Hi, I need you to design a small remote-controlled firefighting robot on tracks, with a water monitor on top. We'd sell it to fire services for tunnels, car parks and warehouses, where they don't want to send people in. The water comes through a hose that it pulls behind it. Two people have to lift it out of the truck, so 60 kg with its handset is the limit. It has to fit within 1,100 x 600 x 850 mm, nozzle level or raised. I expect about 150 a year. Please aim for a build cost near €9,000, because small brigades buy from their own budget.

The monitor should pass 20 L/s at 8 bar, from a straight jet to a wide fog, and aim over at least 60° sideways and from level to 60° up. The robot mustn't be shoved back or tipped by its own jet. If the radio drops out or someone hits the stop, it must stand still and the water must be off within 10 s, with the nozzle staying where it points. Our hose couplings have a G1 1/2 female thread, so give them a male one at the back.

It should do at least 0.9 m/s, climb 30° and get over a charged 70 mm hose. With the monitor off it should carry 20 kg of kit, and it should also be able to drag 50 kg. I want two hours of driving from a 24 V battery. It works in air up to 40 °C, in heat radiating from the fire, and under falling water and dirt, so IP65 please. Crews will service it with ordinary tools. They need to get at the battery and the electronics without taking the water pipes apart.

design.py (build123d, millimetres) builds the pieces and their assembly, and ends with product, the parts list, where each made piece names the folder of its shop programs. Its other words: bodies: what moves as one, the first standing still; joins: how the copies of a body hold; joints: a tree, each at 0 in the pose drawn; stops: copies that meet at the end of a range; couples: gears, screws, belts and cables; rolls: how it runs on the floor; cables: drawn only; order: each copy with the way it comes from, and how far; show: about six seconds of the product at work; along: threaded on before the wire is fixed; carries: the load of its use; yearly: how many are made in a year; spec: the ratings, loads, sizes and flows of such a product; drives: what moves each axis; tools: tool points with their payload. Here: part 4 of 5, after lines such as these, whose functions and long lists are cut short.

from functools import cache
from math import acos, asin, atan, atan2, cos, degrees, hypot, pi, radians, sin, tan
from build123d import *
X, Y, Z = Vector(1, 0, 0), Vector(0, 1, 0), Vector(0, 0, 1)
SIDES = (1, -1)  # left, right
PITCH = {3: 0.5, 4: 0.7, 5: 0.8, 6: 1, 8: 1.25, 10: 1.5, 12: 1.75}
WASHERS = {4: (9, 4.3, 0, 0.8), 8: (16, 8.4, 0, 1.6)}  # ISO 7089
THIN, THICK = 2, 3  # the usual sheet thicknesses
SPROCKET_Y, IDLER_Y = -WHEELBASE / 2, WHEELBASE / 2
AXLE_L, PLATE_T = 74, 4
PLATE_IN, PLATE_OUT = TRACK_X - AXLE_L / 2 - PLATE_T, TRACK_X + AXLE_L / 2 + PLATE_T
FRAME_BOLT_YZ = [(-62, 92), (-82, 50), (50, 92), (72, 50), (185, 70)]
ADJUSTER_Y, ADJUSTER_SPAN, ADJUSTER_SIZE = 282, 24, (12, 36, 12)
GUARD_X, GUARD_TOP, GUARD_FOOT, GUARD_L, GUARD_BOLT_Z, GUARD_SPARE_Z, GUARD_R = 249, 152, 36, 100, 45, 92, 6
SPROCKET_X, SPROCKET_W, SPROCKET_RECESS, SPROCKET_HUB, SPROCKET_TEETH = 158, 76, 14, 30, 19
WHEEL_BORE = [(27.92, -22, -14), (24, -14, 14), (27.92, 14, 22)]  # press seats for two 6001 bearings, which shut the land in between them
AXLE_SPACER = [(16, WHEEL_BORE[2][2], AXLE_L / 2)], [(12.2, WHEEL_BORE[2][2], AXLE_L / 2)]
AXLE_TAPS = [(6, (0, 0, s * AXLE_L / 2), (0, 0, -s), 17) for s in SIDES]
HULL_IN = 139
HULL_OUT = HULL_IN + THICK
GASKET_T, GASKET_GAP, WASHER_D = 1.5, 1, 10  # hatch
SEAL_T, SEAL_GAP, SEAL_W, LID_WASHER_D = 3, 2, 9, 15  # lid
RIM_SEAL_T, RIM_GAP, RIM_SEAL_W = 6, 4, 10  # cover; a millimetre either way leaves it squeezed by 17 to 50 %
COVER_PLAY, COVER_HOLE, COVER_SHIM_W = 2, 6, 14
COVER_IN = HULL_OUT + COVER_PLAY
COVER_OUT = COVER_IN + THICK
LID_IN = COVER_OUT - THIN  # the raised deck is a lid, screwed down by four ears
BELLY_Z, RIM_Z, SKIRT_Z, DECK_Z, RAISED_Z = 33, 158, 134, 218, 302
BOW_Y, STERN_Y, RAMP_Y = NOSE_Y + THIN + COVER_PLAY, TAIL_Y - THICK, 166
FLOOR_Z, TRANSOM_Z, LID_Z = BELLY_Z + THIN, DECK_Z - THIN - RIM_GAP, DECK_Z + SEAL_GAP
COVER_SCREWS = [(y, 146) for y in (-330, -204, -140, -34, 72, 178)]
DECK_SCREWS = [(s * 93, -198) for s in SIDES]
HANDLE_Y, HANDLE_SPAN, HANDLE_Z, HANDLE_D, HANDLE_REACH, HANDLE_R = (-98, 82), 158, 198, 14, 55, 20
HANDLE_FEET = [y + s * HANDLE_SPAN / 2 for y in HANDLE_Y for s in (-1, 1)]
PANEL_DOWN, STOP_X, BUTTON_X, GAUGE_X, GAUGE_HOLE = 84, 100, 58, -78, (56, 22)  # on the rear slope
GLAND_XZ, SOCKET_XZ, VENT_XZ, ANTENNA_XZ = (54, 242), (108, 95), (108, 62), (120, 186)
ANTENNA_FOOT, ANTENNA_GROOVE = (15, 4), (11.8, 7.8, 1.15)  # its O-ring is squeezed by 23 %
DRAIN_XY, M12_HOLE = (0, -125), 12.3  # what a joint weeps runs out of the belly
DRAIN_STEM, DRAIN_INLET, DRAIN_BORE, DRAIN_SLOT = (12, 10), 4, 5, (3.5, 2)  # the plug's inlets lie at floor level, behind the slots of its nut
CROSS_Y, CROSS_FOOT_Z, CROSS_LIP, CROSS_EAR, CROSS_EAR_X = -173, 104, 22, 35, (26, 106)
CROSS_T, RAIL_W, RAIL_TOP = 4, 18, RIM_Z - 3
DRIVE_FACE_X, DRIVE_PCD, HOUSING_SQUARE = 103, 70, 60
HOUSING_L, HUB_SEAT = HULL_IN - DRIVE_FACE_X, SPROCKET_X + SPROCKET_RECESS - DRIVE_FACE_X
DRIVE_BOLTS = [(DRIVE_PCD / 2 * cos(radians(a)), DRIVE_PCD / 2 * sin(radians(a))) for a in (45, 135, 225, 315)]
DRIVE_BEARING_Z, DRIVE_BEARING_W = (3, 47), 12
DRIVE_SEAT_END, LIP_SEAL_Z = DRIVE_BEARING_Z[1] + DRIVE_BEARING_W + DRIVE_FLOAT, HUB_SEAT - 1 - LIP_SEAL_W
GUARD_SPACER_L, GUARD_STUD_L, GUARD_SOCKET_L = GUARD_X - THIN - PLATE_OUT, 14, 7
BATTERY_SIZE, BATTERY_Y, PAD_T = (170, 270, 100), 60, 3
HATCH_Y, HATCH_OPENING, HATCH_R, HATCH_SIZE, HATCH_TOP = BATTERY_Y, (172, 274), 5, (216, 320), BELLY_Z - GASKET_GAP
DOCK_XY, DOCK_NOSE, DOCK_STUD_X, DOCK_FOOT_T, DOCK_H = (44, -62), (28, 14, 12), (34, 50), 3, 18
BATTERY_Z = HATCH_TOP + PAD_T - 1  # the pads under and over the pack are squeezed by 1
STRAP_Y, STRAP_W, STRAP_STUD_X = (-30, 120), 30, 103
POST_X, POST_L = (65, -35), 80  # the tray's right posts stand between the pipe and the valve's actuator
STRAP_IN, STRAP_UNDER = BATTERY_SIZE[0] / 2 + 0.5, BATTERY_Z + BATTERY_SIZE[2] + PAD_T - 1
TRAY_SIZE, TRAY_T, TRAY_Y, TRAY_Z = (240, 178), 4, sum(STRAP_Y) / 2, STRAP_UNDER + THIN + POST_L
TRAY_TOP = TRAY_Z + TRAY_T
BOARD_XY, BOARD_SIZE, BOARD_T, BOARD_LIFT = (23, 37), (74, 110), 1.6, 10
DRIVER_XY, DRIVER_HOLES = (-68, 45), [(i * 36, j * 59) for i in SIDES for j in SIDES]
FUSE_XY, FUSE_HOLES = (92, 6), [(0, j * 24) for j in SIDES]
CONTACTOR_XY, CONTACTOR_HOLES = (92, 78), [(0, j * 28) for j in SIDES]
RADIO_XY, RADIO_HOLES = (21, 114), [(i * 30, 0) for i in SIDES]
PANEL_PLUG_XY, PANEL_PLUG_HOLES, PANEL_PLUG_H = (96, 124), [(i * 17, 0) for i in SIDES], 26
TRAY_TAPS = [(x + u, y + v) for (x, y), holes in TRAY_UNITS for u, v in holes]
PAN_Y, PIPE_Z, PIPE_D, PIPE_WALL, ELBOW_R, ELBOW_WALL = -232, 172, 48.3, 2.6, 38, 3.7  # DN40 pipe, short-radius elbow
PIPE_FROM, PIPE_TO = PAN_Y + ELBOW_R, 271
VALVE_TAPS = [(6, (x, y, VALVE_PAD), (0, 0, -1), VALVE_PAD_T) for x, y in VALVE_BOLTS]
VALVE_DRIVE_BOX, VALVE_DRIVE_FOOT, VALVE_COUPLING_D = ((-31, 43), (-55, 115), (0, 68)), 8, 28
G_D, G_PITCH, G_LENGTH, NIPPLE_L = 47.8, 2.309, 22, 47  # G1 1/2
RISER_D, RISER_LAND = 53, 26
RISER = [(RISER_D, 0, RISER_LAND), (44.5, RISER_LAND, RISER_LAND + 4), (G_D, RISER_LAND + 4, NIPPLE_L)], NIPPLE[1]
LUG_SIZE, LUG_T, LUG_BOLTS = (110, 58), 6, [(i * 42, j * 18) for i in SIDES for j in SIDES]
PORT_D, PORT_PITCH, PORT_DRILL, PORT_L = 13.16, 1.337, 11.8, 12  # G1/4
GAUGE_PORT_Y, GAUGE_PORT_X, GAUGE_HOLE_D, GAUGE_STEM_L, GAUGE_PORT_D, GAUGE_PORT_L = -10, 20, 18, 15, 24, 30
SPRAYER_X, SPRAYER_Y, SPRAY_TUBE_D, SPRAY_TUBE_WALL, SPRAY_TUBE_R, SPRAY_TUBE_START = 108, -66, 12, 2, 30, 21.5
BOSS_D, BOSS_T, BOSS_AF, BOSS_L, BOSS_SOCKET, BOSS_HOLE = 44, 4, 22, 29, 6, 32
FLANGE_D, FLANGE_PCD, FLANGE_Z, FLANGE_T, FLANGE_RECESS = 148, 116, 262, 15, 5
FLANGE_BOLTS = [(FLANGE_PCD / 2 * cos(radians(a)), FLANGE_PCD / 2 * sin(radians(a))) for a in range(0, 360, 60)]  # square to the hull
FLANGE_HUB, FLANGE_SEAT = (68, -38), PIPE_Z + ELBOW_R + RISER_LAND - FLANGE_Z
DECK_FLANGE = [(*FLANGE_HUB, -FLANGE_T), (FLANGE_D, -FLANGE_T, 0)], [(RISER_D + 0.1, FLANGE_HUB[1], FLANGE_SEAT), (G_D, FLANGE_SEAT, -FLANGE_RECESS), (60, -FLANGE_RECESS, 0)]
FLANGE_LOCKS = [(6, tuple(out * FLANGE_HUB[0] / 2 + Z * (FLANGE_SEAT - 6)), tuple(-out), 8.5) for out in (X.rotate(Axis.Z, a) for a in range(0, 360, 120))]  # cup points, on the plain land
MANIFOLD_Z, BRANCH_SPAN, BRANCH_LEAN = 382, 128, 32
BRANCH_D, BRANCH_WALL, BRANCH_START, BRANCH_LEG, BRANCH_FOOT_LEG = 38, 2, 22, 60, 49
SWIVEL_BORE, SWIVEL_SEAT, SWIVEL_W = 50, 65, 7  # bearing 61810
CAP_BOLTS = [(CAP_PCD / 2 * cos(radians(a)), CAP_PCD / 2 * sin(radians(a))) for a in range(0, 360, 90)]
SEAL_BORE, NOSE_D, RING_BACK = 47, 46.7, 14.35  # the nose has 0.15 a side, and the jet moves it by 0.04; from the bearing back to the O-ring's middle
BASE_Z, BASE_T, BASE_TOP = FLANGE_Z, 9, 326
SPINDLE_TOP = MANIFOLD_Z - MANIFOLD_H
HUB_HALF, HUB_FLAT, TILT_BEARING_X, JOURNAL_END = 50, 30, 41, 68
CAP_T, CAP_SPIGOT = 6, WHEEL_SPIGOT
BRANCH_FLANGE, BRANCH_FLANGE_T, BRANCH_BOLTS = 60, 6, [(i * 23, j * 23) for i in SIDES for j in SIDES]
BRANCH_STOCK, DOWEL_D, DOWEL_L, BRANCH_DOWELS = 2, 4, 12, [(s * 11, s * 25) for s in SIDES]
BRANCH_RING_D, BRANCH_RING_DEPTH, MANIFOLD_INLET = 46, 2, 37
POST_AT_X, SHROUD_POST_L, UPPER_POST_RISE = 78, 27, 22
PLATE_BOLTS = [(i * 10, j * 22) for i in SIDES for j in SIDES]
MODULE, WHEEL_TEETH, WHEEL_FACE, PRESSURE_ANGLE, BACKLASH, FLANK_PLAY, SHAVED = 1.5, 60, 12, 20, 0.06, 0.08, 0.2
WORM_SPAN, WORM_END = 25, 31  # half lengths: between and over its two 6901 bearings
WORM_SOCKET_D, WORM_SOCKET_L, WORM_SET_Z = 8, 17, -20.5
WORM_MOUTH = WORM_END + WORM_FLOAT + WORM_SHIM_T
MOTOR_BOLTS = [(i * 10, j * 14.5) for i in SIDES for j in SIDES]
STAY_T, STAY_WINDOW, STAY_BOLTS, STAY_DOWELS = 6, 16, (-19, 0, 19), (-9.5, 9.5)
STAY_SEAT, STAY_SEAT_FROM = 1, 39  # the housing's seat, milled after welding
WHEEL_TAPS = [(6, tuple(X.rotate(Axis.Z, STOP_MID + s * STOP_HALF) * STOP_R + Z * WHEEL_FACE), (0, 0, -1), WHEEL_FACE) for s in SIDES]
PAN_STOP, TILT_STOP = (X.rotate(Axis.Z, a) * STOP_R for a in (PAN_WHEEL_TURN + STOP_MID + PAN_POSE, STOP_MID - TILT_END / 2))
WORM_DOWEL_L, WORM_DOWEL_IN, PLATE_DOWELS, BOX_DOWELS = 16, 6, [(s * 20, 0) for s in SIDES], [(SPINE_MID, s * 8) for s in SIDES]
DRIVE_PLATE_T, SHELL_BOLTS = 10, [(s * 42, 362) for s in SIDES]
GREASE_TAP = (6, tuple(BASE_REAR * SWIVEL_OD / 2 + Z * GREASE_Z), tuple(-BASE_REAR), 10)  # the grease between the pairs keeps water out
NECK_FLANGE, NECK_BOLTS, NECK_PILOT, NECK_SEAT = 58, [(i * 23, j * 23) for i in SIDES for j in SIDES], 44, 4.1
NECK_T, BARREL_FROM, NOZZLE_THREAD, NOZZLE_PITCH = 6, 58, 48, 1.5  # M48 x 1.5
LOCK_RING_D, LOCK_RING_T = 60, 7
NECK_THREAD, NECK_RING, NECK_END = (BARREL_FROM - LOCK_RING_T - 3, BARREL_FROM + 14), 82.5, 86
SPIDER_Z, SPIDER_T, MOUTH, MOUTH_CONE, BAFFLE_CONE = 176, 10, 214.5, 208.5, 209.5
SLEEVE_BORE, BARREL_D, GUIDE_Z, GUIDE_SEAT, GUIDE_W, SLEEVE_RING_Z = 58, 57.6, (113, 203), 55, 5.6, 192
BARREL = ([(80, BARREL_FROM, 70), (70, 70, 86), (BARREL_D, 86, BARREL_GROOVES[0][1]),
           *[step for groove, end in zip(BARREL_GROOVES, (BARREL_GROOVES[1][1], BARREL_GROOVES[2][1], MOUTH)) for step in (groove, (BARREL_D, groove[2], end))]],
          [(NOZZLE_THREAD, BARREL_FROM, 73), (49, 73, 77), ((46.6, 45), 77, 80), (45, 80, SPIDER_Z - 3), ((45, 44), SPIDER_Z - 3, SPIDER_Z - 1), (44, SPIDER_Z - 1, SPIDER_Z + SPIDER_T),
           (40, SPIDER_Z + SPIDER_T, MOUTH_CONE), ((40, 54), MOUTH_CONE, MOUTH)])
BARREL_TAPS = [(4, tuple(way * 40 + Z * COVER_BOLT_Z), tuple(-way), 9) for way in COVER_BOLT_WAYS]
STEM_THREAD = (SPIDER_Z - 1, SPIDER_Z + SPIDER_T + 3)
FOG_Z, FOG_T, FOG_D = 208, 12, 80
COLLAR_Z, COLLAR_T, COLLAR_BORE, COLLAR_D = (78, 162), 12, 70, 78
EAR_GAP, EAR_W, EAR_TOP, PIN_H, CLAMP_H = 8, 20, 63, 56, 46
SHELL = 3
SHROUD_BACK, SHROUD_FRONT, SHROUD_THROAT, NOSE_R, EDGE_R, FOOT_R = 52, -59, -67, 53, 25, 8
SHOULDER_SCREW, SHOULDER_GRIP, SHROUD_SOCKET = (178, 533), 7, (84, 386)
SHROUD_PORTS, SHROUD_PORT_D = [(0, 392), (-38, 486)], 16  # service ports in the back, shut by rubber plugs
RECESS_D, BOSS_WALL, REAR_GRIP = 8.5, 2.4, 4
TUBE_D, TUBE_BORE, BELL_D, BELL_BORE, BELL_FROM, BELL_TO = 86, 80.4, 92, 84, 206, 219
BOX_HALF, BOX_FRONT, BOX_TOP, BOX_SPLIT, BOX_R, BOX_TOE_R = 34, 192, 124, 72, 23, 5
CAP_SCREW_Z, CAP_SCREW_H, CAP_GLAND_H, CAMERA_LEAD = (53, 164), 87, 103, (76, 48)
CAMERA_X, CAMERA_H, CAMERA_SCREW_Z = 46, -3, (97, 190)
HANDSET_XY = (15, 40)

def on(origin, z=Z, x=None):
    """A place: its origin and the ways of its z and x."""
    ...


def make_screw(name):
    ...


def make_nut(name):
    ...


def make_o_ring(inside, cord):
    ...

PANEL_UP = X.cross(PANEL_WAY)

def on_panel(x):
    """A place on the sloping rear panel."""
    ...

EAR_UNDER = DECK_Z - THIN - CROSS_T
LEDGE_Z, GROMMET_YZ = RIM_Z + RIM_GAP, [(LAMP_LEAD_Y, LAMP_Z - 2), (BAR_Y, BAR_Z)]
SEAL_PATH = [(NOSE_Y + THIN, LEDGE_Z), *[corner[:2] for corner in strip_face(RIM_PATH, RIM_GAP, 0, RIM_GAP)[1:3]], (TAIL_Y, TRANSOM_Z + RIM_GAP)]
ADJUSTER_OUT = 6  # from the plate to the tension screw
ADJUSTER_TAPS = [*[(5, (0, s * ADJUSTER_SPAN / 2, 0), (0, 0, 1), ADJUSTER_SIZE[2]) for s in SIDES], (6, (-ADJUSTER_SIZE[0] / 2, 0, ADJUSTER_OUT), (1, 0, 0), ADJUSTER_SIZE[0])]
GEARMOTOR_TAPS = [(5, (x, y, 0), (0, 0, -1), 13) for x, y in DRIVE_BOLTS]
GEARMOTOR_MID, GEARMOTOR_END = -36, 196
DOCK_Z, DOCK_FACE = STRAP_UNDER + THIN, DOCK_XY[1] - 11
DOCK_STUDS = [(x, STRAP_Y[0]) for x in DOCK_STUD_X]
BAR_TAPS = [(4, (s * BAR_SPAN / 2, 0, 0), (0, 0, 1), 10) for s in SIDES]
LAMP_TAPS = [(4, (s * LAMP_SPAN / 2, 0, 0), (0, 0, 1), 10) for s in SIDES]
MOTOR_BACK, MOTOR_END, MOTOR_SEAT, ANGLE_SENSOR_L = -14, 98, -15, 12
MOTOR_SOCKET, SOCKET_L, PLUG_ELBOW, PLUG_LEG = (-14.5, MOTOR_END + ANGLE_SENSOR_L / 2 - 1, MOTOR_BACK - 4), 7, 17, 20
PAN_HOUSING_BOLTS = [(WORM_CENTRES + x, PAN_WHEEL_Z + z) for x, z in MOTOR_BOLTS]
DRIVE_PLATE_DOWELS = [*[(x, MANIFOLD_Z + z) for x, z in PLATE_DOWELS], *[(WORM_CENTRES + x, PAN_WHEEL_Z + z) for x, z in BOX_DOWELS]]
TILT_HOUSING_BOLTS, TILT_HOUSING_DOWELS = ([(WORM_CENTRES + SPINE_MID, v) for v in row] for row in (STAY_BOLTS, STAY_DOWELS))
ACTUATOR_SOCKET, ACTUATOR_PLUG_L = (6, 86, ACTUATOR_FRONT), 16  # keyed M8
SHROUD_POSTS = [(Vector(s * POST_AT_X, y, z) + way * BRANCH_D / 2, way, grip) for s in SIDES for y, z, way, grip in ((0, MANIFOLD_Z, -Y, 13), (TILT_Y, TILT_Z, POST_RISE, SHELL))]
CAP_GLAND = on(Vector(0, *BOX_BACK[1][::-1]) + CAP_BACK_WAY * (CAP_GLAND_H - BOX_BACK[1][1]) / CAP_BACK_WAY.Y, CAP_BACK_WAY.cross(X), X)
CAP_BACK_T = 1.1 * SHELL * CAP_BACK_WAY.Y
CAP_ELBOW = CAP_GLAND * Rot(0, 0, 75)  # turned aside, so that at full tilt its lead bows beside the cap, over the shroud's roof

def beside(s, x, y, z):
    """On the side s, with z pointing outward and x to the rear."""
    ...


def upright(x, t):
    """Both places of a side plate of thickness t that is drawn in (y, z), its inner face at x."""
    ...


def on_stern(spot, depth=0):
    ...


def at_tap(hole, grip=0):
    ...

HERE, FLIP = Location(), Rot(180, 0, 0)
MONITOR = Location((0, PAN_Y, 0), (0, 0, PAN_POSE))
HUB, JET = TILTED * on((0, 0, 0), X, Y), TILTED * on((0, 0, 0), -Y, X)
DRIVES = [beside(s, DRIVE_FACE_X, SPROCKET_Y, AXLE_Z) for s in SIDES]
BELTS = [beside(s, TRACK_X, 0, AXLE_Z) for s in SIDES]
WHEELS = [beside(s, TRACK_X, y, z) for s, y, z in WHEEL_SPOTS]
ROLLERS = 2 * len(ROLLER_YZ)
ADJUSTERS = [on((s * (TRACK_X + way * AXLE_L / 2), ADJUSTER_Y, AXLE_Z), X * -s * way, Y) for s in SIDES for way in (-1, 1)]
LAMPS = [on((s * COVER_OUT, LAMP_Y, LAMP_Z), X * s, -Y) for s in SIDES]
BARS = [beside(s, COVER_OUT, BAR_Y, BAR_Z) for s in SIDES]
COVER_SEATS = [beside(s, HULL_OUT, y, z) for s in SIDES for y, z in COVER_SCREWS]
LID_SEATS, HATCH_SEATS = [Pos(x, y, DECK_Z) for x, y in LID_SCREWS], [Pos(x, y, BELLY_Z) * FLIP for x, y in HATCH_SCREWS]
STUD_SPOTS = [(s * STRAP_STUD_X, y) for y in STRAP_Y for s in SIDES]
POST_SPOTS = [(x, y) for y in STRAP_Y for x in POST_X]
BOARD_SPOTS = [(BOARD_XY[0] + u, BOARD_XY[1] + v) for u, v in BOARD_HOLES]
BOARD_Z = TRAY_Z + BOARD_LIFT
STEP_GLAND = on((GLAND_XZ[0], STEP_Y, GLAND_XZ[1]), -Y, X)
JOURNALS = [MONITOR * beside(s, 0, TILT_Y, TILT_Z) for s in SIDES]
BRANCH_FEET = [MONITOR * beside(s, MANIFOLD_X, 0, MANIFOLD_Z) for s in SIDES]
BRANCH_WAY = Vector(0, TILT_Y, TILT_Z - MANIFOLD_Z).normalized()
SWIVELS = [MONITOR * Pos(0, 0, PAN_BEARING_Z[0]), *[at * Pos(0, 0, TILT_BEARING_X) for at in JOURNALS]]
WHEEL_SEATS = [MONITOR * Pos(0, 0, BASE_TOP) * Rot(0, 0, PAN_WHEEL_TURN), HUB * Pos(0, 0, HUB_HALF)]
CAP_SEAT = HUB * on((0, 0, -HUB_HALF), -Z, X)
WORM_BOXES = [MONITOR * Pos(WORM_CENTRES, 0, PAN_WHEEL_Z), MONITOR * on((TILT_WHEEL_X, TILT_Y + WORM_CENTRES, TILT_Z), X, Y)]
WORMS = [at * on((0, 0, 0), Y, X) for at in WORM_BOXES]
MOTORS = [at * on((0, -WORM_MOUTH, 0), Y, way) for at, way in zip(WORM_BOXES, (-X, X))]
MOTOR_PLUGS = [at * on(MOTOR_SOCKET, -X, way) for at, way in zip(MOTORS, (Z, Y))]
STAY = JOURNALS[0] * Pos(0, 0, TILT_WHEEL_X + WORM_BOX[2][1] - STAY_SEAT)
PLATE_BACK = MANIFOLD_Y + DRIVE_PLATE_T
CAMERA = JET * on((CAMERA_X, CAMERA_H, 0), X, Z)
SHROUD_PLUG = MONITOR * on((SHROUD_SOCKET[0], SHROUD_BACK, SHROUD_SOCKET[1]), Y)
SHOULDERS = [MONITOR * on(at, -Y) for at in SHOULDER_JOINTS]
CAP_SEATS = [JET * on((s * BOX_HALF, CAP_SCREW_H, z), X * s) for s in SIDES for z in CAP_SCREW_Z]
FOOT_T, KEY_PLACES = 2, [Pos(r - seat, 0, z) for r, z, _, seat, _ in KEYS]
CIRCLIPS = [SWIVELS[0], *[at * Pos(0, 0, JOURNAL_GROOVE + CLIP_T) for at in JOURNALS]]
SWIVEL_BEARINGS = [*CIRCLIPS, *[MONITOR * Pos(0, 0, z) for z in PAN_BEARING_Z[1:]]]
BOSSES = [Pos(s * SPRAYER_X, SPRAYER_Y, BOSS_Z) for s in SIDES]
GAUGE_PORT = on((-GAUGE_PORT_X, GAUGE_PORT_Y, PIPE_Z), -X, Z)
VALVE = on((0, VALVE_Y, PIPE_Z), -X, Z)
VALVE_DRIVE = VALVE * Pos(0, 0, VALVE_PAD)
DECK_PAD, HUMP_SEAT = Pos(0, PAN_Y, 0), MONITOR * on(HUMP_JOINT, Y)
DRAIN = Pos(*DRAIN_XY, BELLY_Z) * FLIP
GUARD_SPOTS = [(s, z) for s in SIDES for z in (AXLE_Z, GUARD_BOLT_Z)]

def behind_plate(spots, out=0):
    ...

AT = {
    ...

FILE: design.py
    "Front hood": [HERE], "Cover side": upright(COVER_IN, THICK), "Side ledge": [Pos(s * (COVER_IN - RIM_SEAL_W / 2), 0, 0) for s in SIDES],
    "Bow ledge": [Pos(0, SEAL_PATH[0][0] + RIM_SEAL_W / 2, SEAL_PATH[0][1])], "Rim seal": [HERE],
    "Rear hood": [HERE], "Rear cheek": upright(LID_IN, THIN), "Lid frame": [Pos(0, 0, LID_Z)], "Lid gasket": [Pos(0, 0, LID_Z - SEAL_T)], "Lid washer": LID_SEATS,
    "Battery hatch": [Pos(0, 0, HATCH_TOP - THICK)], "Hatch gasket": [Pos(0, 0, HATCH_TOP)], "Gasket washer": HATCH_SEATS,
    "Clinch nut": [at * Pos(0, 0, -wall) * FLIP for seats, wall in ((COVER_SEATS, THICK), (HATCH_SEATS + LID_SEATS, THIN)) for at in seats],
    "Cover screw": [at * Pos(0, 0, COVER_PLAY + THICK) for at in COVER_SEATS], "Cover shim": [on((s * HULL_OUT, y, z), X * s, Z) for s in SIDES for y, z in COVER_SCREWS],
    "Lid screw": [at * Pos(0, 0, SEAL_GAP + THIN) for at in LID_SEATS], "Hatch screw": [at * Pos(0, 0, GASKET_GAP + THICK) for at in HATCH_SEATS],
    "Deck screw": [Pos(x, y, DECK_Z) for x, y in DECK_SCREWS], "Deck nut": [Pos(x, y, EAR_UNDER) * FLIP for x, y in DECK_SCREWS],
    "Handle": [Location((s * COVER_OUT, y, HANDLE_Z), (0, 0, -90 * s)) for s in SIDES for y in HANDLE_Y],
    "Handle bolt": [beside(s, COVER_IN, y, HANDLE_Z) * FLIP for s in SIDES for y in HANDLE_FEET],
    "Light bar": BARS, "Light bar lens": BARS, "Front lamp": LAMPS,
    "Light bar screw": [at * at_tap(hole, THICK) for at in BARS for hole in BAR_TAPS],
    "Lamp screw": [at * at_tap(hole, THICK) for at in LAMPS for hole in LAMP_TAPS],
    "Lamp grommet": [beside(s, COVER_OUT, y, z) for y, z in GROMMET_YZ for s in SIDES],
    "Stop button": [on_panel(STOP_X)], "Stop button nut": [on_panel(STOP_X) * Pos(0, 0, -THIN) * FLIP],
    "Power button": [on_panel(BUTTON_X)], "Power button nut": [on_panel(BUTTON_X) * Pos(0, 0, -THIN) * FLIP],
    "Charge gauge": [on_panel(GAUGE_X)], "Deck gland": [STEP_GLAND], "Charge socket": [on_stern(SOCKET_XZ)],
    "Lock nut M20": [STEP_GLAND * Pos(0, 0, -THIN) * FLIP, on_stern(SOCKET_XZ, THIN), SHROUD_PLUG * Pos(0, 0, -SHELL) * FLIP],
    "Vent": [on_stern(VENT_XZ)], "Drain valve": [DRAIN], "Drain nut": [Pos(*DRAIN_XY, FLOOR_Z) * Rot(0, 0, 30)], "Lock nut M12": [on_stern(VENT_XZ, THIN)],
    "Lock nut M16": [JET * CAP_GLAND * Pos(0, 0, -CAP_BACK_T) * FLIP],
    "Antenna": [on_stern(ANTENNA_XZ)], "Antenna seal": [on_stern(ANTENNA_XZ) * Pos(0, 0, ANTENNA_GROOVE[2] / 2)], "Antenna nut": [on_stern(ANTENNA_XZ, THIN)],
    "Handset": [Pos(*HANDSET_XY, RAISED_Z)], "Handset controls": [Pos(*HANDSET_XY, RAISED_Z)],
    # track drives
    "Drive gearmotor": DRIVES, "Drive output": DRIVES, "Drive shaft": DRIVES, "Bearing housing": DRIVES,
    "Drive bearing inner": [at * Pos(0, 0, z) for at in DRIVES for z in DRIVE_BEARING_Z],
    "Drive bearing outer": [at * Pos(0, 0, z) for at in DRIVES for z in DRIVE_BEARING_Z],
    "Lip seal": [at * Pos(0, 0, LIP_SEAL_Z) for at in DRIVES],
    "Gearbox key": [at * KEY_PLACES[0] for at in DRIVES], "Sprocket key": [at * KEY_PLACES[1] for at in DRIVES],
    "Drive screw": [at * Pos(x, y, HULL_OUT - DRIVE_FACE_X) for at in DRIVES for x, y in DRIVE_BOLTS],
    "Sprocket": [at * Pos(0, 0, HUB_SEAT - SPROCKET_RECESS) for at in DRIVES],
    "Sprocket washer": [at * Pos(0, 0, HUB_SEAT + SPROCKET_HUB) for at in DRIVES],
    "Sprocket screw": [at * Pos(0, 0, HUB_SEAT + SPROCKET_HUB + THICK) for at in DRIVES],
    # running gear
    "Track": BELTS, "Track cord": BELTS,
    "Inner track plate": upright(PLATE_IN, PLATE_T), "Outer track plate": upright(PLATE_OUT - PLATE_T, PLATE_T),
    "Roller": WHEELS[:ROLLERS], "Idler": WHEELS[ROLLERS:], "Axle": WHEELS, "Axle spacer": [at * end for at in WHEELS for end in (FLIP, HERE)],
    "Wheel bearing inner": [at * Pos(0, 0, seat[1]) for at in WHEELS for seat in WHEEL_BORE[::2]],
    "Wheel bearing outer": [at * Pos(0, 0, seat[1]) for at in WHEELS for seat in WHEEL_BORE[::2]],
    "Inner axle screw": [at * at_tap(AXLE_TAPS[1], PLATE_T) for at in WHEELS],
    "Outer axle screw": [at * at_tap(AXLE_TAPS[0], PLATE_T) for at in WHEELS[:ROLLERS]],
    "Frame spacer": [beside(s, HULL_OUT, y, z) for s in SIDES for y, z in FRAME_BOLT_YZ],
    "Frame bolt": [beside(s, PLATE_IN + PLATE_T, y, z) for s in SIDES for y, z in FRAME_BOLT_YZ],
    "Frame nut": [beside(s, HULL_IN, y, z) * FLIP for s in SIDES for y, z in FRAME_BOLT_YZ],
    "Adjuster block": ADJUSTERS,
    "Adjuster block screw": [at * at_tap(hole, PLATE_T) for at in ADJUSTERS for hole in ADJUSTER_TAPS[:2]],
    "Tension screw": [at * on((IDLER_Y - AXLE_SPACER[0][0][0] / 2 - 35 - ADJUSTER_Y, 0, ADJUSTER_OUT), -X, Y) for at in ADJUSTERS],
    "Tension lock nut": [at * on(ADJUSTER_TAPS[2][1], -X, Y) for at in ADJUSTERS],
    "Track guard": [Location((0, IDLER_Y, 0), (0, 0, -90 * s)) for s in SIDES],
    "Guard spacer": [beside(s, PLATE_OUT, IDLER_Y, z) for s, z in GUARD_SPOTS],
    "Guard screw": [beside(s, GUARD_X, IDLER_Y, z) for s, z in GUARD_SPOTS],
    "Guard nut": [beside(s, PLATE_OUT - PLATE_T, IDLER_Y, GUARD_BOLT_Z) * FLIP for s in SIDES],
    # battery and electrics
    "Battery pad": [Pos(0, BATTERY_Y, HATCH_TOP)], "Strap pad": [Pos(0, y, STRAP_UNDER - PAD_T) for y in STRAP_Y], "Battery": [Pos(0, BATTERY_Y, BATTERY_Z)],
    "Battery strap": [Location((0, y, 0), (0, 0, 90)) for y in STRAP_Y],
    "Clinch stud": [*[Pos(x, y, BELLY_Z) for x, y in STUD_SPOTS], *[Pos(x, y, STRAP_UNDER) for x, y in POST_SPOTS + DOCK_STUDS]],
    "Strap nut": [Pos(x, y, FLOOR_Z + THIN) for x, y in STUD_SPOTS],
    "Battery dock": [HERE], "Dock nut": [Pos(x, y, DOCK_Z + DOCK_FOOT_T) for x, y in DOCK_STUDS],
    "Tray post": [Pos(x, y, STRAP_UNDER + THIN) for x, y in POST_SPOTS],
    "Tray": [Pos(0, 0, TRAY_Z)], "Tray screw": [Pos(x, y, TRAY_TOP) for x, y in POST_SPOTS],
    "Board standoff": [Pos(x, y, TRAY_Z) for x, y in BOARD_SPOTS], "Heat pad": [Pos(*BOARD_XY, TRAY_TOP)], "Controller board": [Pos(*BOARD_XY, BOARD_Z)],
    "Board screw": [Pos(x, y, BOARD_Z + BOARD_T) for x, y in BOARD_SPOTS],
    "Servo driver": [Pos(*DRIVER_XY, TRAY_TOP)], "Fuse holder": [Pos(*FUSE_XY, TRAY_TOP)],
    "Contactor": [Pos(*CONTACTOR_XY, TRAY_TOP)], "Radio": [Pos(*RADIO_XY, TRAY_TOP)], "Panel plug": [Pos(*PANEL_PLUG_XY, TRAY_TOP)],
    "Unit screw": [Pos(x, y, TRAY_TOP + FOOT_T) for x, y in TRAY_TAPS],
    # feed pipe
    "Shut-off valve": [VALVE], "Valve ball": [VALVE], "Valve actuator": [VALVE_DRIVE], "Valve coupling": [VALVE_DRIVE],
    "Valve screw": [VALVE * at_tap(hole, VALVE_DRIVE_FOOT) for hole in VALVE_TAPS],
    "Feed pipe": [Pos(0, 0, PIPE_Z)], "Inlet pipe": [Pos(0, 0, PIPE_Z)], "Elbow": [Pos(0, PIPE_FROM, PIPE_Z + ELBOW_R)],
    "Riser": [Pos(0, PAN_Y, PIPE_Z + ELBOW_R)], "Pipe nipple": [on((0, PIPE_TO, PIPE_Z), Y)],
    "Gauge port": [GAUGE_PORT], "Pressure transmitter": [GAUGE_PORT * Pos(0, 0, GAUGE_PORT_L)],
    "Pipe lug": [on((0, y - LUG_T, PIPE_Z), Y, X) for y in (CROSS_Y, STERN_Y - THIN)],
    "Lug screw": [on((u, y, PIPE_Z + v), way) for y, way in ((CROSS_Y - LUG_T, -Y), (STERN_Y, Y)) for u, v in LUG_BOLTS],
    "Lug nut": [on((u, y, PIPE_Z + v), way) for y, way in ((CROSS_Y + CROSS_T, Y), (STERN_Y - THIN - LUG_T, -Y)) for u, v in LUG_BOLTS],
    "Sprayer tube": [Location((0, SPRAYER_Y, 0), (0, 0, turn)) for turn in (0, 180)],
    "Sprayer boss": BOSSES, "Boss seal": [at * Pos(0, 0, BOSS_T) for at in BOSSES], "Sprayer": [at * Pos(0, 0, BOSS_L) for at in BOSSES],
    "Hose coupling": [on((0, PIPE_TO + NIPPLE_L - G_LENGTH + 2, PIPE_Z), Y, -X)],
    "Riser seal": [Pos(0, PAN_Y, DECK_Z)], "Deck flange": [DECK_PAD * Pos(0, 0, FLANGE_Z)], "Flange gasket": [DECK_PAD * Pos(0, 0, FLANGE_Z - FLANGE_RECESS)],
    "Flange set screw": [DECK_PAD * Pos(0, 0, FLANGE_Z) * at_tap(hole, RISER_D / 2 + 8 - FLANGE_HUB[0] / 2) for hole in FLANGE_LOCKS],
    "Flange washer": [DECK_PAD * Pos(x, y, BASE_Z + BASE_T) for x, y in FLANGE_BOLTS],
    "Flange bolt": [DECK_PAD * Pos(x, y, BASE_Z + BASE_T + WASHERS[8][3]) for x, y in FLANGE_BOLTS],
    "Flange nut": [DECK_PAD * Pos(x, y, FLANGE_Z - FLANGE_T) * FLIP for x, y in FLANGE_BOLTS],
    # waterway
    "Pan base": [MONITOR], "Pan spindle": [MONITOR], "Bearing spacer": [SWIVELS[0] * Pos(0, 0, 2 * SWIVEL_W)], "Grease nipple": [MONITOR * at_tap(GREASE_TAP)],
    "Outer spacer": [SWIVELS[0] * Pos(0, 0, 2 * SWIVEL_W)],
    "Swivel bearing inner": SWIVEL_BEARINGS, "Swivel bearing outer": SWIVEL_BEARINGS,
    "Circlip": CIRCLIPS, "Swivel seal": [at * Pos(0, 0, -RING_BACK) for at in SWIVELS],
    "Manifold": [MONITOR * Pos(0, 0, MANIFOLD_Z)],
    "Branch": [MONITOR * on((s * BRANCH_START, 0, MANIFOLD_Z), (X * s).cross(BRANCH_WAY), X * s) for s in SIDES],
    "Branch flange": BRANCH_FEET, "Branch seal": [at * Pos(0, 0, -BRANCH_RING_DEPTH / 2) for at in BRANCH_FEET],
    "Branch bolt": [at * Pos(x, y, BRANCH_FLANGE_T) for at in BRANCH_FEET for x, y in BRANCH_BOLTS],
    "Branch dowel": [at * Pos(x, y, -DOWEL_L / 2) for at in BRANCH_FEET for x, y in BRANCH_DOWELS],
    "Tilt journal": JOURNALS, "Shroud post": [MONITOR * on(foot, way) for foot, way, _ in SHROUD_POSTS],
    "Tilt hub": [HUB], "Bearing cap": [CAP_SEAT], "Cap screw": [CAP_SEAT * Pos(x, y, CAP_T) for x, y in CAP_BOLTS],
    # worm drives
    "Worm wheel": WHEEL_SEATS, "Wheel screw": [at * Pos(x, y, WHEEL_FACE) for at in WHEEL_SEATS for x, y in CAP_BOLTS],
    "Worm housing": WORM_BOXES, "Worm": WORMS, "Monitor gearmotor": MOTORS, "Gearmotor shaft": [at * Pos(0, 0, -WORM_MOUTH) for at in WORMS],
    "Worm shim": [at * Pos(0, 0, -WORM_MOUTH) for at in WORMS], "Motor plug": MOTOR_PLUGS,
    "Worm dowel": [*behind_plate(DRIVE_PLATE_DOWELS, -DRIVE_PLATE_T - WORM_DOWEL_IN), *[STAY * Pos(u, v, STAY_SEAT - WORM_DOWEL_IN) for u, v in TILT_HOUSING_DOWELS]],
    "Worm bearing inner": [at * Pos(0, 0, z) for at in WORMS for z in (-WORM_END, WORM_SPAN)],
    "Worm bearing outer": [at * Pos(0, 0, z) for at in WORMS for z in (-WORM_END, WORM_SPAN)],
    "Worm set screw": [at * on((0, 7, WORM_SET_Z), Y) for at in WORMS],
    "Gearmotor screw": [at * Pos(x, y, MOTOR_SEAT) * FLIP for at in MOTORS for x, y in MOTOR_BOLTS],
    "Drive plate": [MONITOR * on((0, PLATE_BACK, 0), -Y, X)], "Drive plate screw": behind_plate([(x, MANIFOLD_Z + z) for x, z in PLATE_BOLTS]),
    "Pan housing screw": behind_plate(PAN_HOUSING_BOLTS), "Worm stay": [STAY], "Tilt housing screw": [STAY * Pos(u, v, STAY_T) for u, v in TILT_HOUSING_BOLTS],
    "Limit bolt": [at * at_tap(hole) for at in WHEEL_SEATS for hole in WHEEL_TAPS],
    "Stop post": [MONITOR * on(PAN_STOP + Z * SPINDLE_TOP, -Z), STAY * on(TILT_STOP, -Z)],
    # nozzle
    "Neck": [JET], "Neck screw": [JET * Pos(x, y, HUB_FLAT + NECK_T) for x, y in NECK_BOLTS],
    "Neck seal": [JET * Pos(0, 0, HUB_FLAT - NECK_SEAT + 0.8)], "Barrel seal": [JET * Pos(0, 0, NECK_RING)],
    "Barrel lock ring": [JET * Pos(0, 0, BARREL_FROM - LOCK_RING_T)],
    "Barrel": [JET], "Spider": [JET * Pos(0, 0, SPIDER_Z)], "Baffle": [JET], "Stem": [JET],
    "Pattern sleeve": [JET], "Sleeve seal": [JET * Pos(0, 0, SLEEVE_RING_Z)], "Guide ring": [JET * Pos(0, 0, z) for z in GUIDE_Z], "Fog ring": [JET * Pos(0, 0, FOG_Z)],
    "Collar": [JET * Pos(0, 0, z) for z in COLLAR_Z], "Collar screw": [JET * on((EAR_W / 2, CLAMP_H, z), X) for z in COLLAR_Z],
    "Clevis screw": [JET * on((EAR_W / 2, PIN_H, z), X) for z in COLLAR_Z], "Clevis nut": [JET * on((-EAR_W / 2, PIN_H, z), -X) for z in COLLAR_Z],
    "Pattern actuator": [JET], "Actuator rod": [JET], "Actuator plug": [JET * Pos(ACTUATOR_SOCKET)],
    "Nozzle cover": [JET], "Nozzle cap": [JET], "Nozzle cover screw": [JET * at_tap(hole, TUBE_D / 2 - 40.3) for hole in BARREL_TAPS],
    "Nozzle cap washer": CAP_SEATS, "Nozzle cap screw": [at * Pos(0, 0, WASHERS[4][3]) for at in CAP_SEATS],
    "Cap connector": [JET * CAP_ELBOW], "Camera grommet": [JET * on((BOX_HALF, CAMERA_LEAD[1], CAMERA_LEAD[0]), X)],
    "Nozzle camera": [CAMERA], "Camera screw": [CAMERA * Pos(z, 0, 4) for z in CAMERA_SCREW_Z],
    "Insert": [*[at * Pos(0, 0, -SHELL - 0.3) for at in CAP_SEATS], *[CAMERA * Pos(z, 0, 0) for z in CAMERA_SCREW_Z], *SHOULDERS, HUMP_SEAT],
    # shroud
    "Front shell": [MONITOR], "Rear shell": [MONITOR], "Monitor socket": [SHROUD_PLUG], "Shroud plug": [MONITOR * on((x, SHROUD_BACK, z), Y) for x, z in SHROUD_PORTS],
    "Long shroud screw": [MONITOR * on(foot + way * (SHROUD_POST_L + grip), way) for foot, way, grip in SHROUD_POSTS[::2]],
    "Shroud screw": [*[MONITOR * on(foot + way * (SHROUD_POST_L + grip), way) for foot, way, grip in SHROUD_POSTS[1::2]],
                     *[at * Pos(0, 0, SHOULDER_GRIP) for at in (*SHOULDERS, HUMP_SEAT)], *behind_plate(SHELL_BOLTS, REAR_GRIP)],
}

# ================================================================ the list of pieces
RED, BLACK, BRIGHT = "#c4202a paint", "black plastic", "stainless steel"
S235, S304, AL, AL_SHEET, POM, EPDM, PA12 = "mild steel S235", "stainless steel 304", "aluminium 6061-T6", "aluminium 5052-H32", "acetal (POM)", "rubber EPDM", "PA12"
FOAM = ("foam", "dark grey foam")


def thread(male, d, pitch, start, end):
    return {"male": male, "d": d, "pitch": pitch, "from": list(start), "to": list(end)}


def axial(male, d, pitch, z0, z1):
    return {"threads": [thread(male, d, pitch, (0, 0, z0), (0, 0, z1))]}


def tap_list(taps):
    return {"threads": [thread(False, size, PITCH[size], at, Vector(at) + Vector(along) * depth) for size, at, along, depth in taps]}

MADE = {
    "Hull pan": (S235, RED), "Hull side": (S235, RED), "Cross member": (S235, RED), "Rim rail": (S235, RED),
    "Front hood": (S235, RED), "Cover side": (S235, RED), "Side ledge": (S235, RED), "Bow ledge": (S235, RED),
    "Rear hood": (AL_SHEET, RED), "Rear cheek": (AL_SHEET, RED), "Lid frame": (AL_SHEET, RED), "Battery hatch": (AL_SHEET, RED),
    "Lid gasket": FOAM, "Boss seal": (FOAM[0], "#c4202a foam"), "Hatch gasket": FOAM, "Riser seal": (EPDM, "black rubber"), "Flange gasket": (EPDM, "black rubber"),
    "Handle": (S304, BRIGHT), "Track": ("rubber CR", "black rubber"), "Sprocket": (AL, "#26282a paint"), "Sprocket washer": (S304, BRIGHT),
    "Roller": (POM, BLACK), "Idler": (POM, BLACK), "Axle": ("stainless steel 303", BRIGHT), "Inner track plate": (AL, RED), "Outer track plate": (AL, RED),
    "Adjuster block": (S304, BRIGHT), "Track guard": (S235, "#26282a paint"), "Frame spacer": (AL, "aluminium"), "Axle spacer": (AL, "aluminium"),
    "Bearing housing": (AL, "aluminium"), "Drive shaft": ("stainless steel 420", BRIGHT),  # bar that is sold quenched and tempered
    "Battery pad": FOAM, "Strap pad": FOAM, "Battery strap": (AL_SHEET, "aluminium"), "Tray": (AL_SHEET, "aluminium"), "Controller board": ("FR4", "green plastic"),
    "Feed pipe": (S304, BRIGHT), "Pipe nipple": (S304, BRIGHT, axial(True, G_D, G_PITCH, NIPPLE_L - G_LENGTH, NIPPLE_L)), "Pipe lug": (S304, BRIGHT),
    "Riser": (S304, BRIGHT, axial(True, G_D, G_PITCH, *RISER[0][-1][1:])), "Sprayer tube": (S304, BRIGHT),
    "Sprayer boss": (S304, BRIGHT, axial(False, PORT_D, PORT_PITCH, BOSS_L - PORT_L, BOSS_L)), "Deck flange": (AL, RED, axial(False, G_D, G_PITCH, *DECK_FLANGE[1][1][1:])),
    "Pan base": (S304, BRIGHT), "Pan spindle": (S304, BRIGHT), "Bearing spacer": (S304, BRIGHT), "Manifold": (S304, BRIGHT), "Branch": (S304, BRIGHT),
    "Branch flange": (S304, BRIGHT), "Tilt journal": (S304, BRIGHT), "Shroud post": (S304, BRIGHT), "Tilt hub": (AL, RED), "Bearing cap": (AL, "aluminium"),
    "Worm wheel": ("phosphor bronze", "bronze"), "Worm": ("stainless steel 420", BRIGHT), "Worm housing": (AL, "aluminium"), "Drive plate": (AL, "aluminium"),
    "Worm stay": (S304, BRIGHT), "Stop post": (S304, BRIGHT),
    "Neck": (AL, RED, axial(True, NOZZLE_THREAD, NOZZLE_PITCH, *NECK_THREAD)), "Barrel": (AL, "aluminium", axial(False, NOZZLE_THREAD, NOZZLE_PITCH, *BARREL[1][0][1:])),
    "Spider": (AL, "aluminium", axial(False, 10, PITCH[10], 0, SPIDER_T)), "Baffle": (AL, "aluminium"), "Stem": ("stainless steel 303", BRIGHT, axial(True, 10, PITCH[10], *STEM_THREAD)),
    "Pattern sleeve": (AL, "aluminium"), "Fog ring": (EPDM, "black rubber"), "Collar": (AL, "aluminium"),
    "Nozzle cover": (PA12, RED), "Nozzle cap": (PA12, RED), "Front shell": ("PC-ABS V0", RED), "Rear shell": ("PC-ABS V0", RED),
    "Inlet pipe": (S304, BRIGHT), "Outer spacer": (S304, BRIGHT), "Barrel lock ring": (AL, RED, axial(False, NOZZLE_THREAD, NOZZLE_PITCH, 0, LOCK_RING_T)),
}
# All screws are stainless. Those through plastics have a nylon patch; those that pass the hull or the cover, and the sprayers, are set in thread sealant;
# the others without a lock nut, the stem and the deck flange in medium threadlocker. Bearing housings, frame spacers and the rear pipe lug are bedded
# on the hull in sealant. None of these compounds is drawn
SCREWS = {
    "Lid screw": "ISO7380 M5x10", "Hatch screw": "ISO7380 M5x8", "Valve screw": "ISO4762 M6x16",
    "Cover screw": "ISO7380 M5x12", "Deck screw": "ISO4762 M4x8", "Handle bolt": "ISO4017 M8x16", "Light bar screw": "ISO4762 M4x10", "Lamp screw": "ISO4762 M4x10",
    "Drive screw": "ISO4762 M5x50", "Sprocket screw": "ISO4762 M8x16", "Inner axle screw": "ISO7380 M6x16", "Outer axle screw": "ISO7380 M6x16",
    "Frame bolt": "ISO4762 M8x30", "Adjuster block screw": "ISO7380 M5x12", "Tension screw": "ISO4017 M6x35", "Guard screw": "ISO7380 M6x8",
    "Tray screw": "ISO7380 M5x12", "Board screw": "ISO7380 M3x8", "Unit screw": "ISO7380 M4x6", "Lug screw": "ISO7380 M6x20", "Flange set screw": "ISO4026 M6x8",
    "Flange bolt": "ISO4017 M8x35", "Branch bolt": "ISO4017 M5x16", "Cap screw": "ISO4762 M4x14", "Wheel screw": "ISO7380 M4x20", "Worm set screw": "ISO4026 M4x4",
    "Gearmotor screw": "ISO4762 M3x20", "Drive plate screw": "ISO7380 M5x16", "Pan housing screw": "ISO4762 M3x16", "Tilt housing screw": "ISO7380 M5x12",
    "Limit bolt": "ISO4762 M6x10", "Neck screw": "ISO4762 M4x14", "Collar screw": "ISO4762 M4x20", "Clevis screw": "ISO4762 M5x30",
    "Nozzle cover screw": "ISO7380 M4x10", "Nozzle cap screw": "ISO7380 M4x8", "Camera screw": "ISO7380 M4x8", "Long shroud screw": "ISO7380 M4x20", "Shroud screw": "ISO7380 M4x12",
}
PLAIN_NUTS = {"Frame nut": "ISO10511 M8", "Tension lock nut": "ISO4035 M6", "Strap nut": "ISO10511 M5", "Dock nut": "ISO10511 M5", "Lug nut": "ISO10511 M6",
              "Flange nut": "ISO10511 M8", "Clevis nut": "ISO10511 M5", "Antenna nut": "ISO4035 M6", "Lock nut M12": "ISO4035 M12x1.5"}
O_RINGS = {"Swivel seal": (43, 2.5), "Branch seal": (41, 2.5), "Neck seal": (39, 2), "Barrel seal": (42, 2), "Sleeve seal": (53.7, 2.5), "Antenna seal": (8, 1.5)}
SERVO = "servo gearmotor 24 V 400 W 3000 rpm, right-angle hollow-shaft reducer 18:1, spring brake, encoder"
GEARMOTOR = "DC motor 24 V 40 W with right-angle gear head and absolute multi-turn encoder, IP67, 240 rpm 1 N m, 8 mm D shaft, M12 socket"
ACTUATOR = "linear actuator 24 V 10 W 300 N, 20 mm stroke, self-locking screw, limit switches, position sensor, IP67, M8 socket"
BALL_VALVE = "stainless full-bore control ball valve DN40 PN16 with weld ends, ISO 5211 F05 pad and 14 mm square, break-away 40 N m at most"
VALVE_ACTUATOR = "modulating quarter-turn valve actuator 24 V 48 W, 55 N m, torque cut-off at 60 N m, 90 deg in 5 s, ISO 5211 F05, position sensor, fail-safe capacitor return that shuts it at full torque, IP67"
BEARING_61810, LED_BAR, HANDSET = "stainless ball bearing 61810-2RS C3 50 x 65 x 7", "LED warning light bar 24 V 12 W IP67", "radio handset with neck strap"


def bought(name, finish, grams, more=(), material=None):
    return {"bought": name, "finish": finish, "grams": grams, **dict(more), **({"material": material} if material else {})}


BOUGHT = {
    "Drive gearmotor": bought(SERVO, "#303235 paint", 3000, tap_list(GEARMOTOR_TAPS)), "Drive output": bought(SERVO, "steel", 140),
    # The 6005, 6001 and 6901 bearings are stainless, with two seals; named by their size only
    "Drive bearing inner": {"bought": "BEARING 6005"}, "Drive bearing outer": {"bought": "BEARING 6005"},
    "Wheel bearing inner": {"bought": "BEARING 6001"}, "Wheel bearing outer": {"bought": "BEARING 6001"},
    "Worm bearing inner": {"bought": "BEARING 6901"}, "Worm bearing outer": {"bought": "BEARING 6901"},
    "Swivel bearing inner": bought(BEARING_61810, "steel", 24), "Swivel bearing outer": bought(BEARING_61810, "steel", 28),
    "Lip seal": bought("rotary shaft lip seal 25 x 37 x 7 NBR", "black rubber", 6, material="rubber NBR"),
    "Gearbox key": bought("parallel key DIN 6885 A 5 x 5 x 25", "steel", 4), "Sprocket key": bought("parallel key DIN 6885 A 6 x 6 x 25", "steel", 7),
    "Circlip": bought("stainless circlip DIN 471 50 x 2", "steel", 10), "Branch dowel": {"bought": f"ISO2338 {DOWEL_D}x{DOWEL_L}"},
    "Worm dowel": {"bought": f"ISO2338 {DOWEL_D}x{WORM_DOWEL_L}"}, "Worm shim": bought("stainless shim ring DIN 988 17 x 24, 0.2 to 0.8 as needed", BRIGHT, 1, material=S304),
    "Cover shim": bought("slotted stainless shim for M5, 0.5 to 4 as needed", BRIGHT, 3, material=S304),
    "Shut-off valve": bought(BALL_VALVE, BRIGHT, 940, tap_list(VALVE_TAPS), S304), "Valve ball": bought(BALL_VALVE, BRIGHT, 460, material=S304),
    "Valve actuator": bought(VALVE_ACTUATOR, BLACK, 1600), "Valve coupling": bought(VALVE_ACTUATOR, BRIGHT, 70, material=S304),
    "Drain valve": bought("one-way drain plug M12 with side inlets and seal, IP67", BLACK, 3, axial(True, 12, 1.5, 0, -DRAIN_STEM[1])),
    "Drain nut": bought("castellated lock nut M12 x 1.5 for a drain plug", "nickel", 6, axial(False, 12, 1.5, 0, 6)),
    "Panel plug": bought("latching keyed plug and socket, 4 poles 13 A", BLACK, 14),
    "Motor plug": bought("right-angle keyed plug M12, 5 poles 4 A IP67", BLACK, 15, axial(False, 12, 1, 0, SOCKET_L + 1)),
    "Actuator plug": bought("keyed plug M8, 5 poles 3 A IP67", BLACK, 4, axial(False, 8, 1, 0, SOCKET_L + 1)),
    "Grease nipple": bought("grease nipple DIN 71412 A M6", BRIGHT, 3, axial(True, 6, 1, 0, -5.5)),
    "Guide ring": bought("split guide ring 58 x 55 x 5.6", BLACK, 2, {"flexible": True}, POM),
    "Guard spacer": bought("hexagon spacer M6 x 10, male and female", BRIGHT, 8,
                           {"threads": [thread(True, 6, 1, (0, 0, 0), (0, 0, -GUARD_STUD_L)), thread(False, 6, 1, (0, 0, GUARD_SPACER_L), (0, 0, GUARD_SPACER_L - GUARD_SOCKET_L))]}),
    "Guard nut": bought("serrated flange nut DIN 6923 M6", BRIGHT, 3, axial(False, 6, 1, 0, 6)),
    "Rim seal": bought("self-adhesive closed-cell EPDM foam tape 10 x 6", FOAM[1], 15, material=FOAM[0]), "Lid washer": bought("thick washer DIN 7349 M5, 15 x 2", BRIGHT, 2),
    "Sprayer": bought("spiral full-cone spray nozzle G1/4, 120 deg, 9 l/min at 0.8 MPa", BRIGHT, 22, axial(True, PORT_D, PORT_PITCH, 0, 2 - PORT_L)),
    "Gauge port": bought("weld socket G1/4 ISO 1179-1", BRIGHT, 60, axial(False, PORT_D, PORT_PITCH, GAUGE_PORT_L - PORT_L, GAUGE_PORT_L), S304),
    "Pressure transmitter": bought("pressure transmitter 0 to 1.6 MPa G1/4 with face seal, 12 V, IP67", BRIGHT, 70, axial(True, PORT_D, PORT_PITCH, 0, 1 - PORT_L)),
    "Battery dock": bought("floating blind-mate battery connector, 2 x 100 A and 2 x 10 A", BLACK, 45),
    "Battery": bought("lithium battery pack 24 V 45 Ah, 100 A peak, with protection board, thermistor, recessed grip and blind-mate socket with fused charging poles", "#2a4f9c plastic", 6400),
    "Heat pad": bought("silicone gap filler pad 3 W/m K, 40 x 60, squeezed to 6", "#8a9098 rubber", 45, material="rubber"),
    "Track cord": bought("endless aramid cord ply 76 x 0.8", "#303235 plastic", 110, {"flexible": True}, "fabric"),
    "Clinch nut": {"bought": "CLINCH M5"}, "Deck nut": {"bought": "CLINCH M4"}, "Gasket washer": {"bought": "ISO7089 M5"},
    "Flange washer": {"bought": "ISO7089 M8"}, "Nozzle cap washer": {"bought": "ISO7089 M4"}, "Shroud plug": bought("blind grommet 16 x 3", "black rubber", 2, material="rubber"),
    "Clinch stud": {"bought": "STUD M5x12"}, "Board standoff": {"bought": "STANDOFF M3x10"}, "Insert": {"bought": "INSERT M4x5"},
    "Cap connector": bought("right-angle bulkhead connector M16, 6 poles 3 A IP67", "nickel", 22, axial(True, 16, 1.5, 0, -8)),
    "Tray post": bought(f"hexagon spacer M5 x {POST_L}, female", "aluminium", 16, tap_list([(5, (0, 0, 0), (0, 0, 1), 12), (5, (0, 0, POST_L), (0, 0, -1), 12)])),
    "Servo driver": bought("dual servo driver 24 V 2 x 25 A, 60 A peak, CAN, with brake outputs", "#303235 paint", 480),
    "Fuse holder": bought("two-way fuse holder with a 60 A MIDI and a 15 A blade fuse", BLACK, 45), "Contactor": bought("DC contactor 100 A, coil 24 V 4 W", BLACK, 190),
    "Radio": bought("radio receiver and video link 2.4 GHz, 12 V 4 W", "aluminium", 60),
    "Stop button": bought("emergency stop button 22 mm, normally closed, 24 V 10 A, IP65", "#d01818 plastic", 60, axial(True, 22, 1.5, 0, -12)),
    "Stop button nut": bought("lock nut M22 x 1.5", BLACK, 3, axial(False, 22, 1.5, 0, 4)),
    "Power button": bought("latching push switch 19 mm 24 V 10 A IP65", BRIGHT, 25, axial(True, 19, 1, 0, -12)),
    "Power button nut": bought("lock nut M19 x 1", "nickel", 4, axial(False, 19, 1, 0, 4)),
    "Charge gauge": bought("battery charge gauge 24 V, panel 56 x 22, IP65", "#20242c plastic", 22),
    "Charge socket": bought("charging socket M20 with cap, 10 A IP67", "nickel", 30, axial(True, 20, 1.5, 0, -12)),
    "Monitor socket": bought("circular connector M20, 12 poles 5 A IP67, socket with three potted leads, and keyed plug", BLACK, 40, axial(True, 20, 1.5, 0, -12)),
    "Deck gland": bought("cable gland M20 IP68", BLACK, 12, axial(True, 20, 1.5, 0, -10)), "Lock nut M16": bought("lock nut M16 x 1.5", "nickel", 4, axial(False, 16, 1.5, 0, 4)),
    "Lock nut M20": bought("lock nut M20 x 1.5", "nickel", 5, axial(False, 20, 1.5, 0, 4)),
    "Vent": bought("membrane vent M12 IP68", BLACK, 2, axial(True, 12, 1.5, 0, -8)), "Antenna": bought("whip antenna 2.4 GHz with bulkhead foot", BLACK, 15, axial(True, 6, 1, 0, -8)),
    "Light bar": bought(LED_BAR, BLACK, 170, tap_list(BAR_TAPS)), "Light bar lens": bought(LED_BAR, "white plastic", 15),
    "Front lamp": bought("LED spot lamp 24 V 5 W IP67 with rail", BLACK, 120, tap_list(LAMP_TAPS)), "Nozzle camera": bought("camera 12 V 2 W IP67 with rail", BLACK, 120),
    "Lamp grommet": bought("sealing grommet 10 x 3 for a 5 mm lead, IP67", "black rubber", 1, material="rubber"), "Camera grommet": bought("grommet 10 x 3 for a 6.5 mm lead", "black rubber", 1, material="rubber"),
    "Handset": bought(HANDSET, RED, 750), "Handset controls": bought(HANDSET, BLACK, 150),
    "Elbow": bought("butt-weld elbow DN40 90 deg short radius, 48.3 x 3.7", BRIGHT, 245, material=S304),
    "Hose coupling": bought("Barcelona hose coupling 70 with G1 1/2 socket and flat seal", "aluminium", 620, axial(False, G_D, G_PITCH, 0, G_LENGTH - 2)),
    "Monitor gearmotor": bought(GEARMOTOR, "#303235 paint", 390, {"threads": [thread(True, 12, 1, MOTOR_SOCKET, Vector(MOTOR_SOCKET) - X * SOCKET_L)]}),
    "Gearmotor shaft": bought(GEARMOTOR, "steel", 10),
    "Pattern actuator": bought(ACTUATOR, "aluminium", 260, {"threads": [thread(True, 8, 1, ACTUATOR_SOCKET, Vector(ACTUATOR_SOCKET) + Z * SOCKET_L)]}),
    "Actuator rod": bought(ACTUATOR, BRIGHT, 35),
}
PIECES = {**{name: {"folder": name.lower().replace(" ", "_"), "material": material, "finish": finish, **dict(*more)} for name, (material, finish, *more) in MADE.items()},
          **{name: {"bought": size, "finish": BRIGHT} for name, size in {**SCREWS, **PLAIN_NUTS}.items()},
          **{name: {"bought": f"ORING {d}x{cord}"} for name, (d, cord) in O_RINGS.items()}, **BOUGHT}


def placed(name, piece=None):
    """All copies of a piece; screws, nuts and O-rings come from their standard sizes."""
    if piece is None:
        piece = make_screw(SCREWS[name]) if name in SCREWS else make_nut(PLAIN_NUTS[name]) if name in PLAIN_NUTS else make_o_ring(*O_RINGS[name])
    return [at * piece for at in AT[name]]


def of(name, *numbers):
    """Names of the numbered copies of a piece, or of all of them."""
    return [f"{name}-{k}" for k in numbers or range(1, len(AT[name]) + 1)]


def share(name, k, parts=2):
    """The k-th of equal shares of a piece's copies, counted from 0."""
    each = len(AT[name]) // parts
    return of(name)[k * each:(k + 1) * each]


def all_of(*names):
    return [copy for name in names for copy in of(name)]


def point(place, *at):
    return list((place * Pos(*at)).position)


def way(place, along):
    return list((place * Pos(along)).position - place.position)


# ================================================================ cables
# Rails
#   24 V traction: battery (45 Ah, 100 A peak) - 60 A fuse - contactor - servo driver, 10 mm2 out and back.
#   24 V control: from the 15 A fuse through the panel plug, the stop button and the power button, and back through that plug to J1 of the controller board (10 A fuse on the board), 1.5 mm2.
#   12 V 1 A (radio, camera, sensors) and 5 V 0.5 A (processor, CAN): converters on the board.
#   Each supply that leaves the hull has its own fuse on the board: lamps 1 A, light bars 2 A, the monitor's 12 V 0.5 A; so has the valve, 4 A. The H-bridges limit their own current.
# Loads and inputs
#   Track motors, 21 A rated and limited to 42 A each, and their brakes: servo driver, one 9 mm power cable each; encoders: servo driver, one 5 mm cable each.
#   Contactor coil, 0.17 A: output J8 of the board. The stop button cuts the board, and so the monitor's three drives and the contactor; the brakes then close, and the valve shuts.
#   Valve actuator, 2 A (2.2 at its cut-off): J10 (5 A) and 4 x 0.5 mm2, with 24 V, its set point and its position. It shuts from its own capacitors when the supply or the set point fails.
#   Pan motor, tilt motor (1.7 A, 3.6 A peak) and pattern actuator (0.5 A): three H-bridges on the board; with their position sensors and the camera
#   they are reached from J2 through the 12-core monitor lead, its plug on the shroud, and three potted branches; motors, nozzle cap and actuator each have a plug.
#   The position sensors and the pressure transmitter (J9) give 0.5 to 4.5 V, so that a broken lead reads as a fault.
#   Front lamps and light bars: outputs J6 and J7. Radio: J4. Servo driver's CAN: J3, with a TVS array at the plug. Gauge: the switched 24 V. Charging socket: the battery's dock.
#   Only J6 and J7 take the same plug, and they have the same pin-out.
# The lid's two leads and the nozzle cap's two lie in loops: the lid lifts 130 and the cap 50 before their plugs are drawn.
BLACK_LEAD, RED_LEAD, ORANGE_LEAD = "black rubber", "#b01818 rubber", "#c8481c rubber"


def lead(d, finish, *runs):
    """A cable through runs (body, place, points); a point may carry its own direction, else it follows its neighbours."""
    stops = [(body, Vector(point(place, *p[:3])), Vector(way(place, p[3])) if len(p) > 3 else None) for body, place, points in runs for p in points]
    through = []
    for k, (body, at, along) in enumerate(stops):
        before, after = stops[max(k - 1, 0)][1], stops[min(k + 1, len(stops) - 1)][1]
        chords = [v.normalized() for v in (at - before, after - at) if v.length]
        through.append([body, [round(v, 2) for v in at], [round(v, 3) for v in (along or sum(chords, Vector())).normalized()]])
    return {"d": d, "finish": finish, "through": through}


def in_hull(*points):
    return "chassis", HERE, points


def in_shroud(*points):
    return "pan", MONITOR, points


def on_nozzle(*points):
    return "tilt", JET, points


def plug(x, y):
    """The foot of a plug on the controller board."""
    return BOARD_XY[0] + x, BOARD_XY[1] + y, BOARD_Z + BOARD_T


def behind_panel(x, depth, sense=1):
    return *point(on_panel(x), 0, 0, -depth), PANEL_UP * sense


# The board's plugs, from its middle
PLUGS = {"J1": (20, 47), "J2": (-2, -46), "J3": (-32, 30), "J4": (-12, 49), "J6": (32, -26), "J7": (32, -8), "J8": (32, 26), "J9": (-32, -3), "J10": (-32, -29)}
MOTOR_TAIL = SPROCKET_Y + GEARMOTOR_END
MOTOR_X, TERMINAL_Z = DRIVE_FACE_X + GEARMOTOR_MID, TRAY_TOP + 36
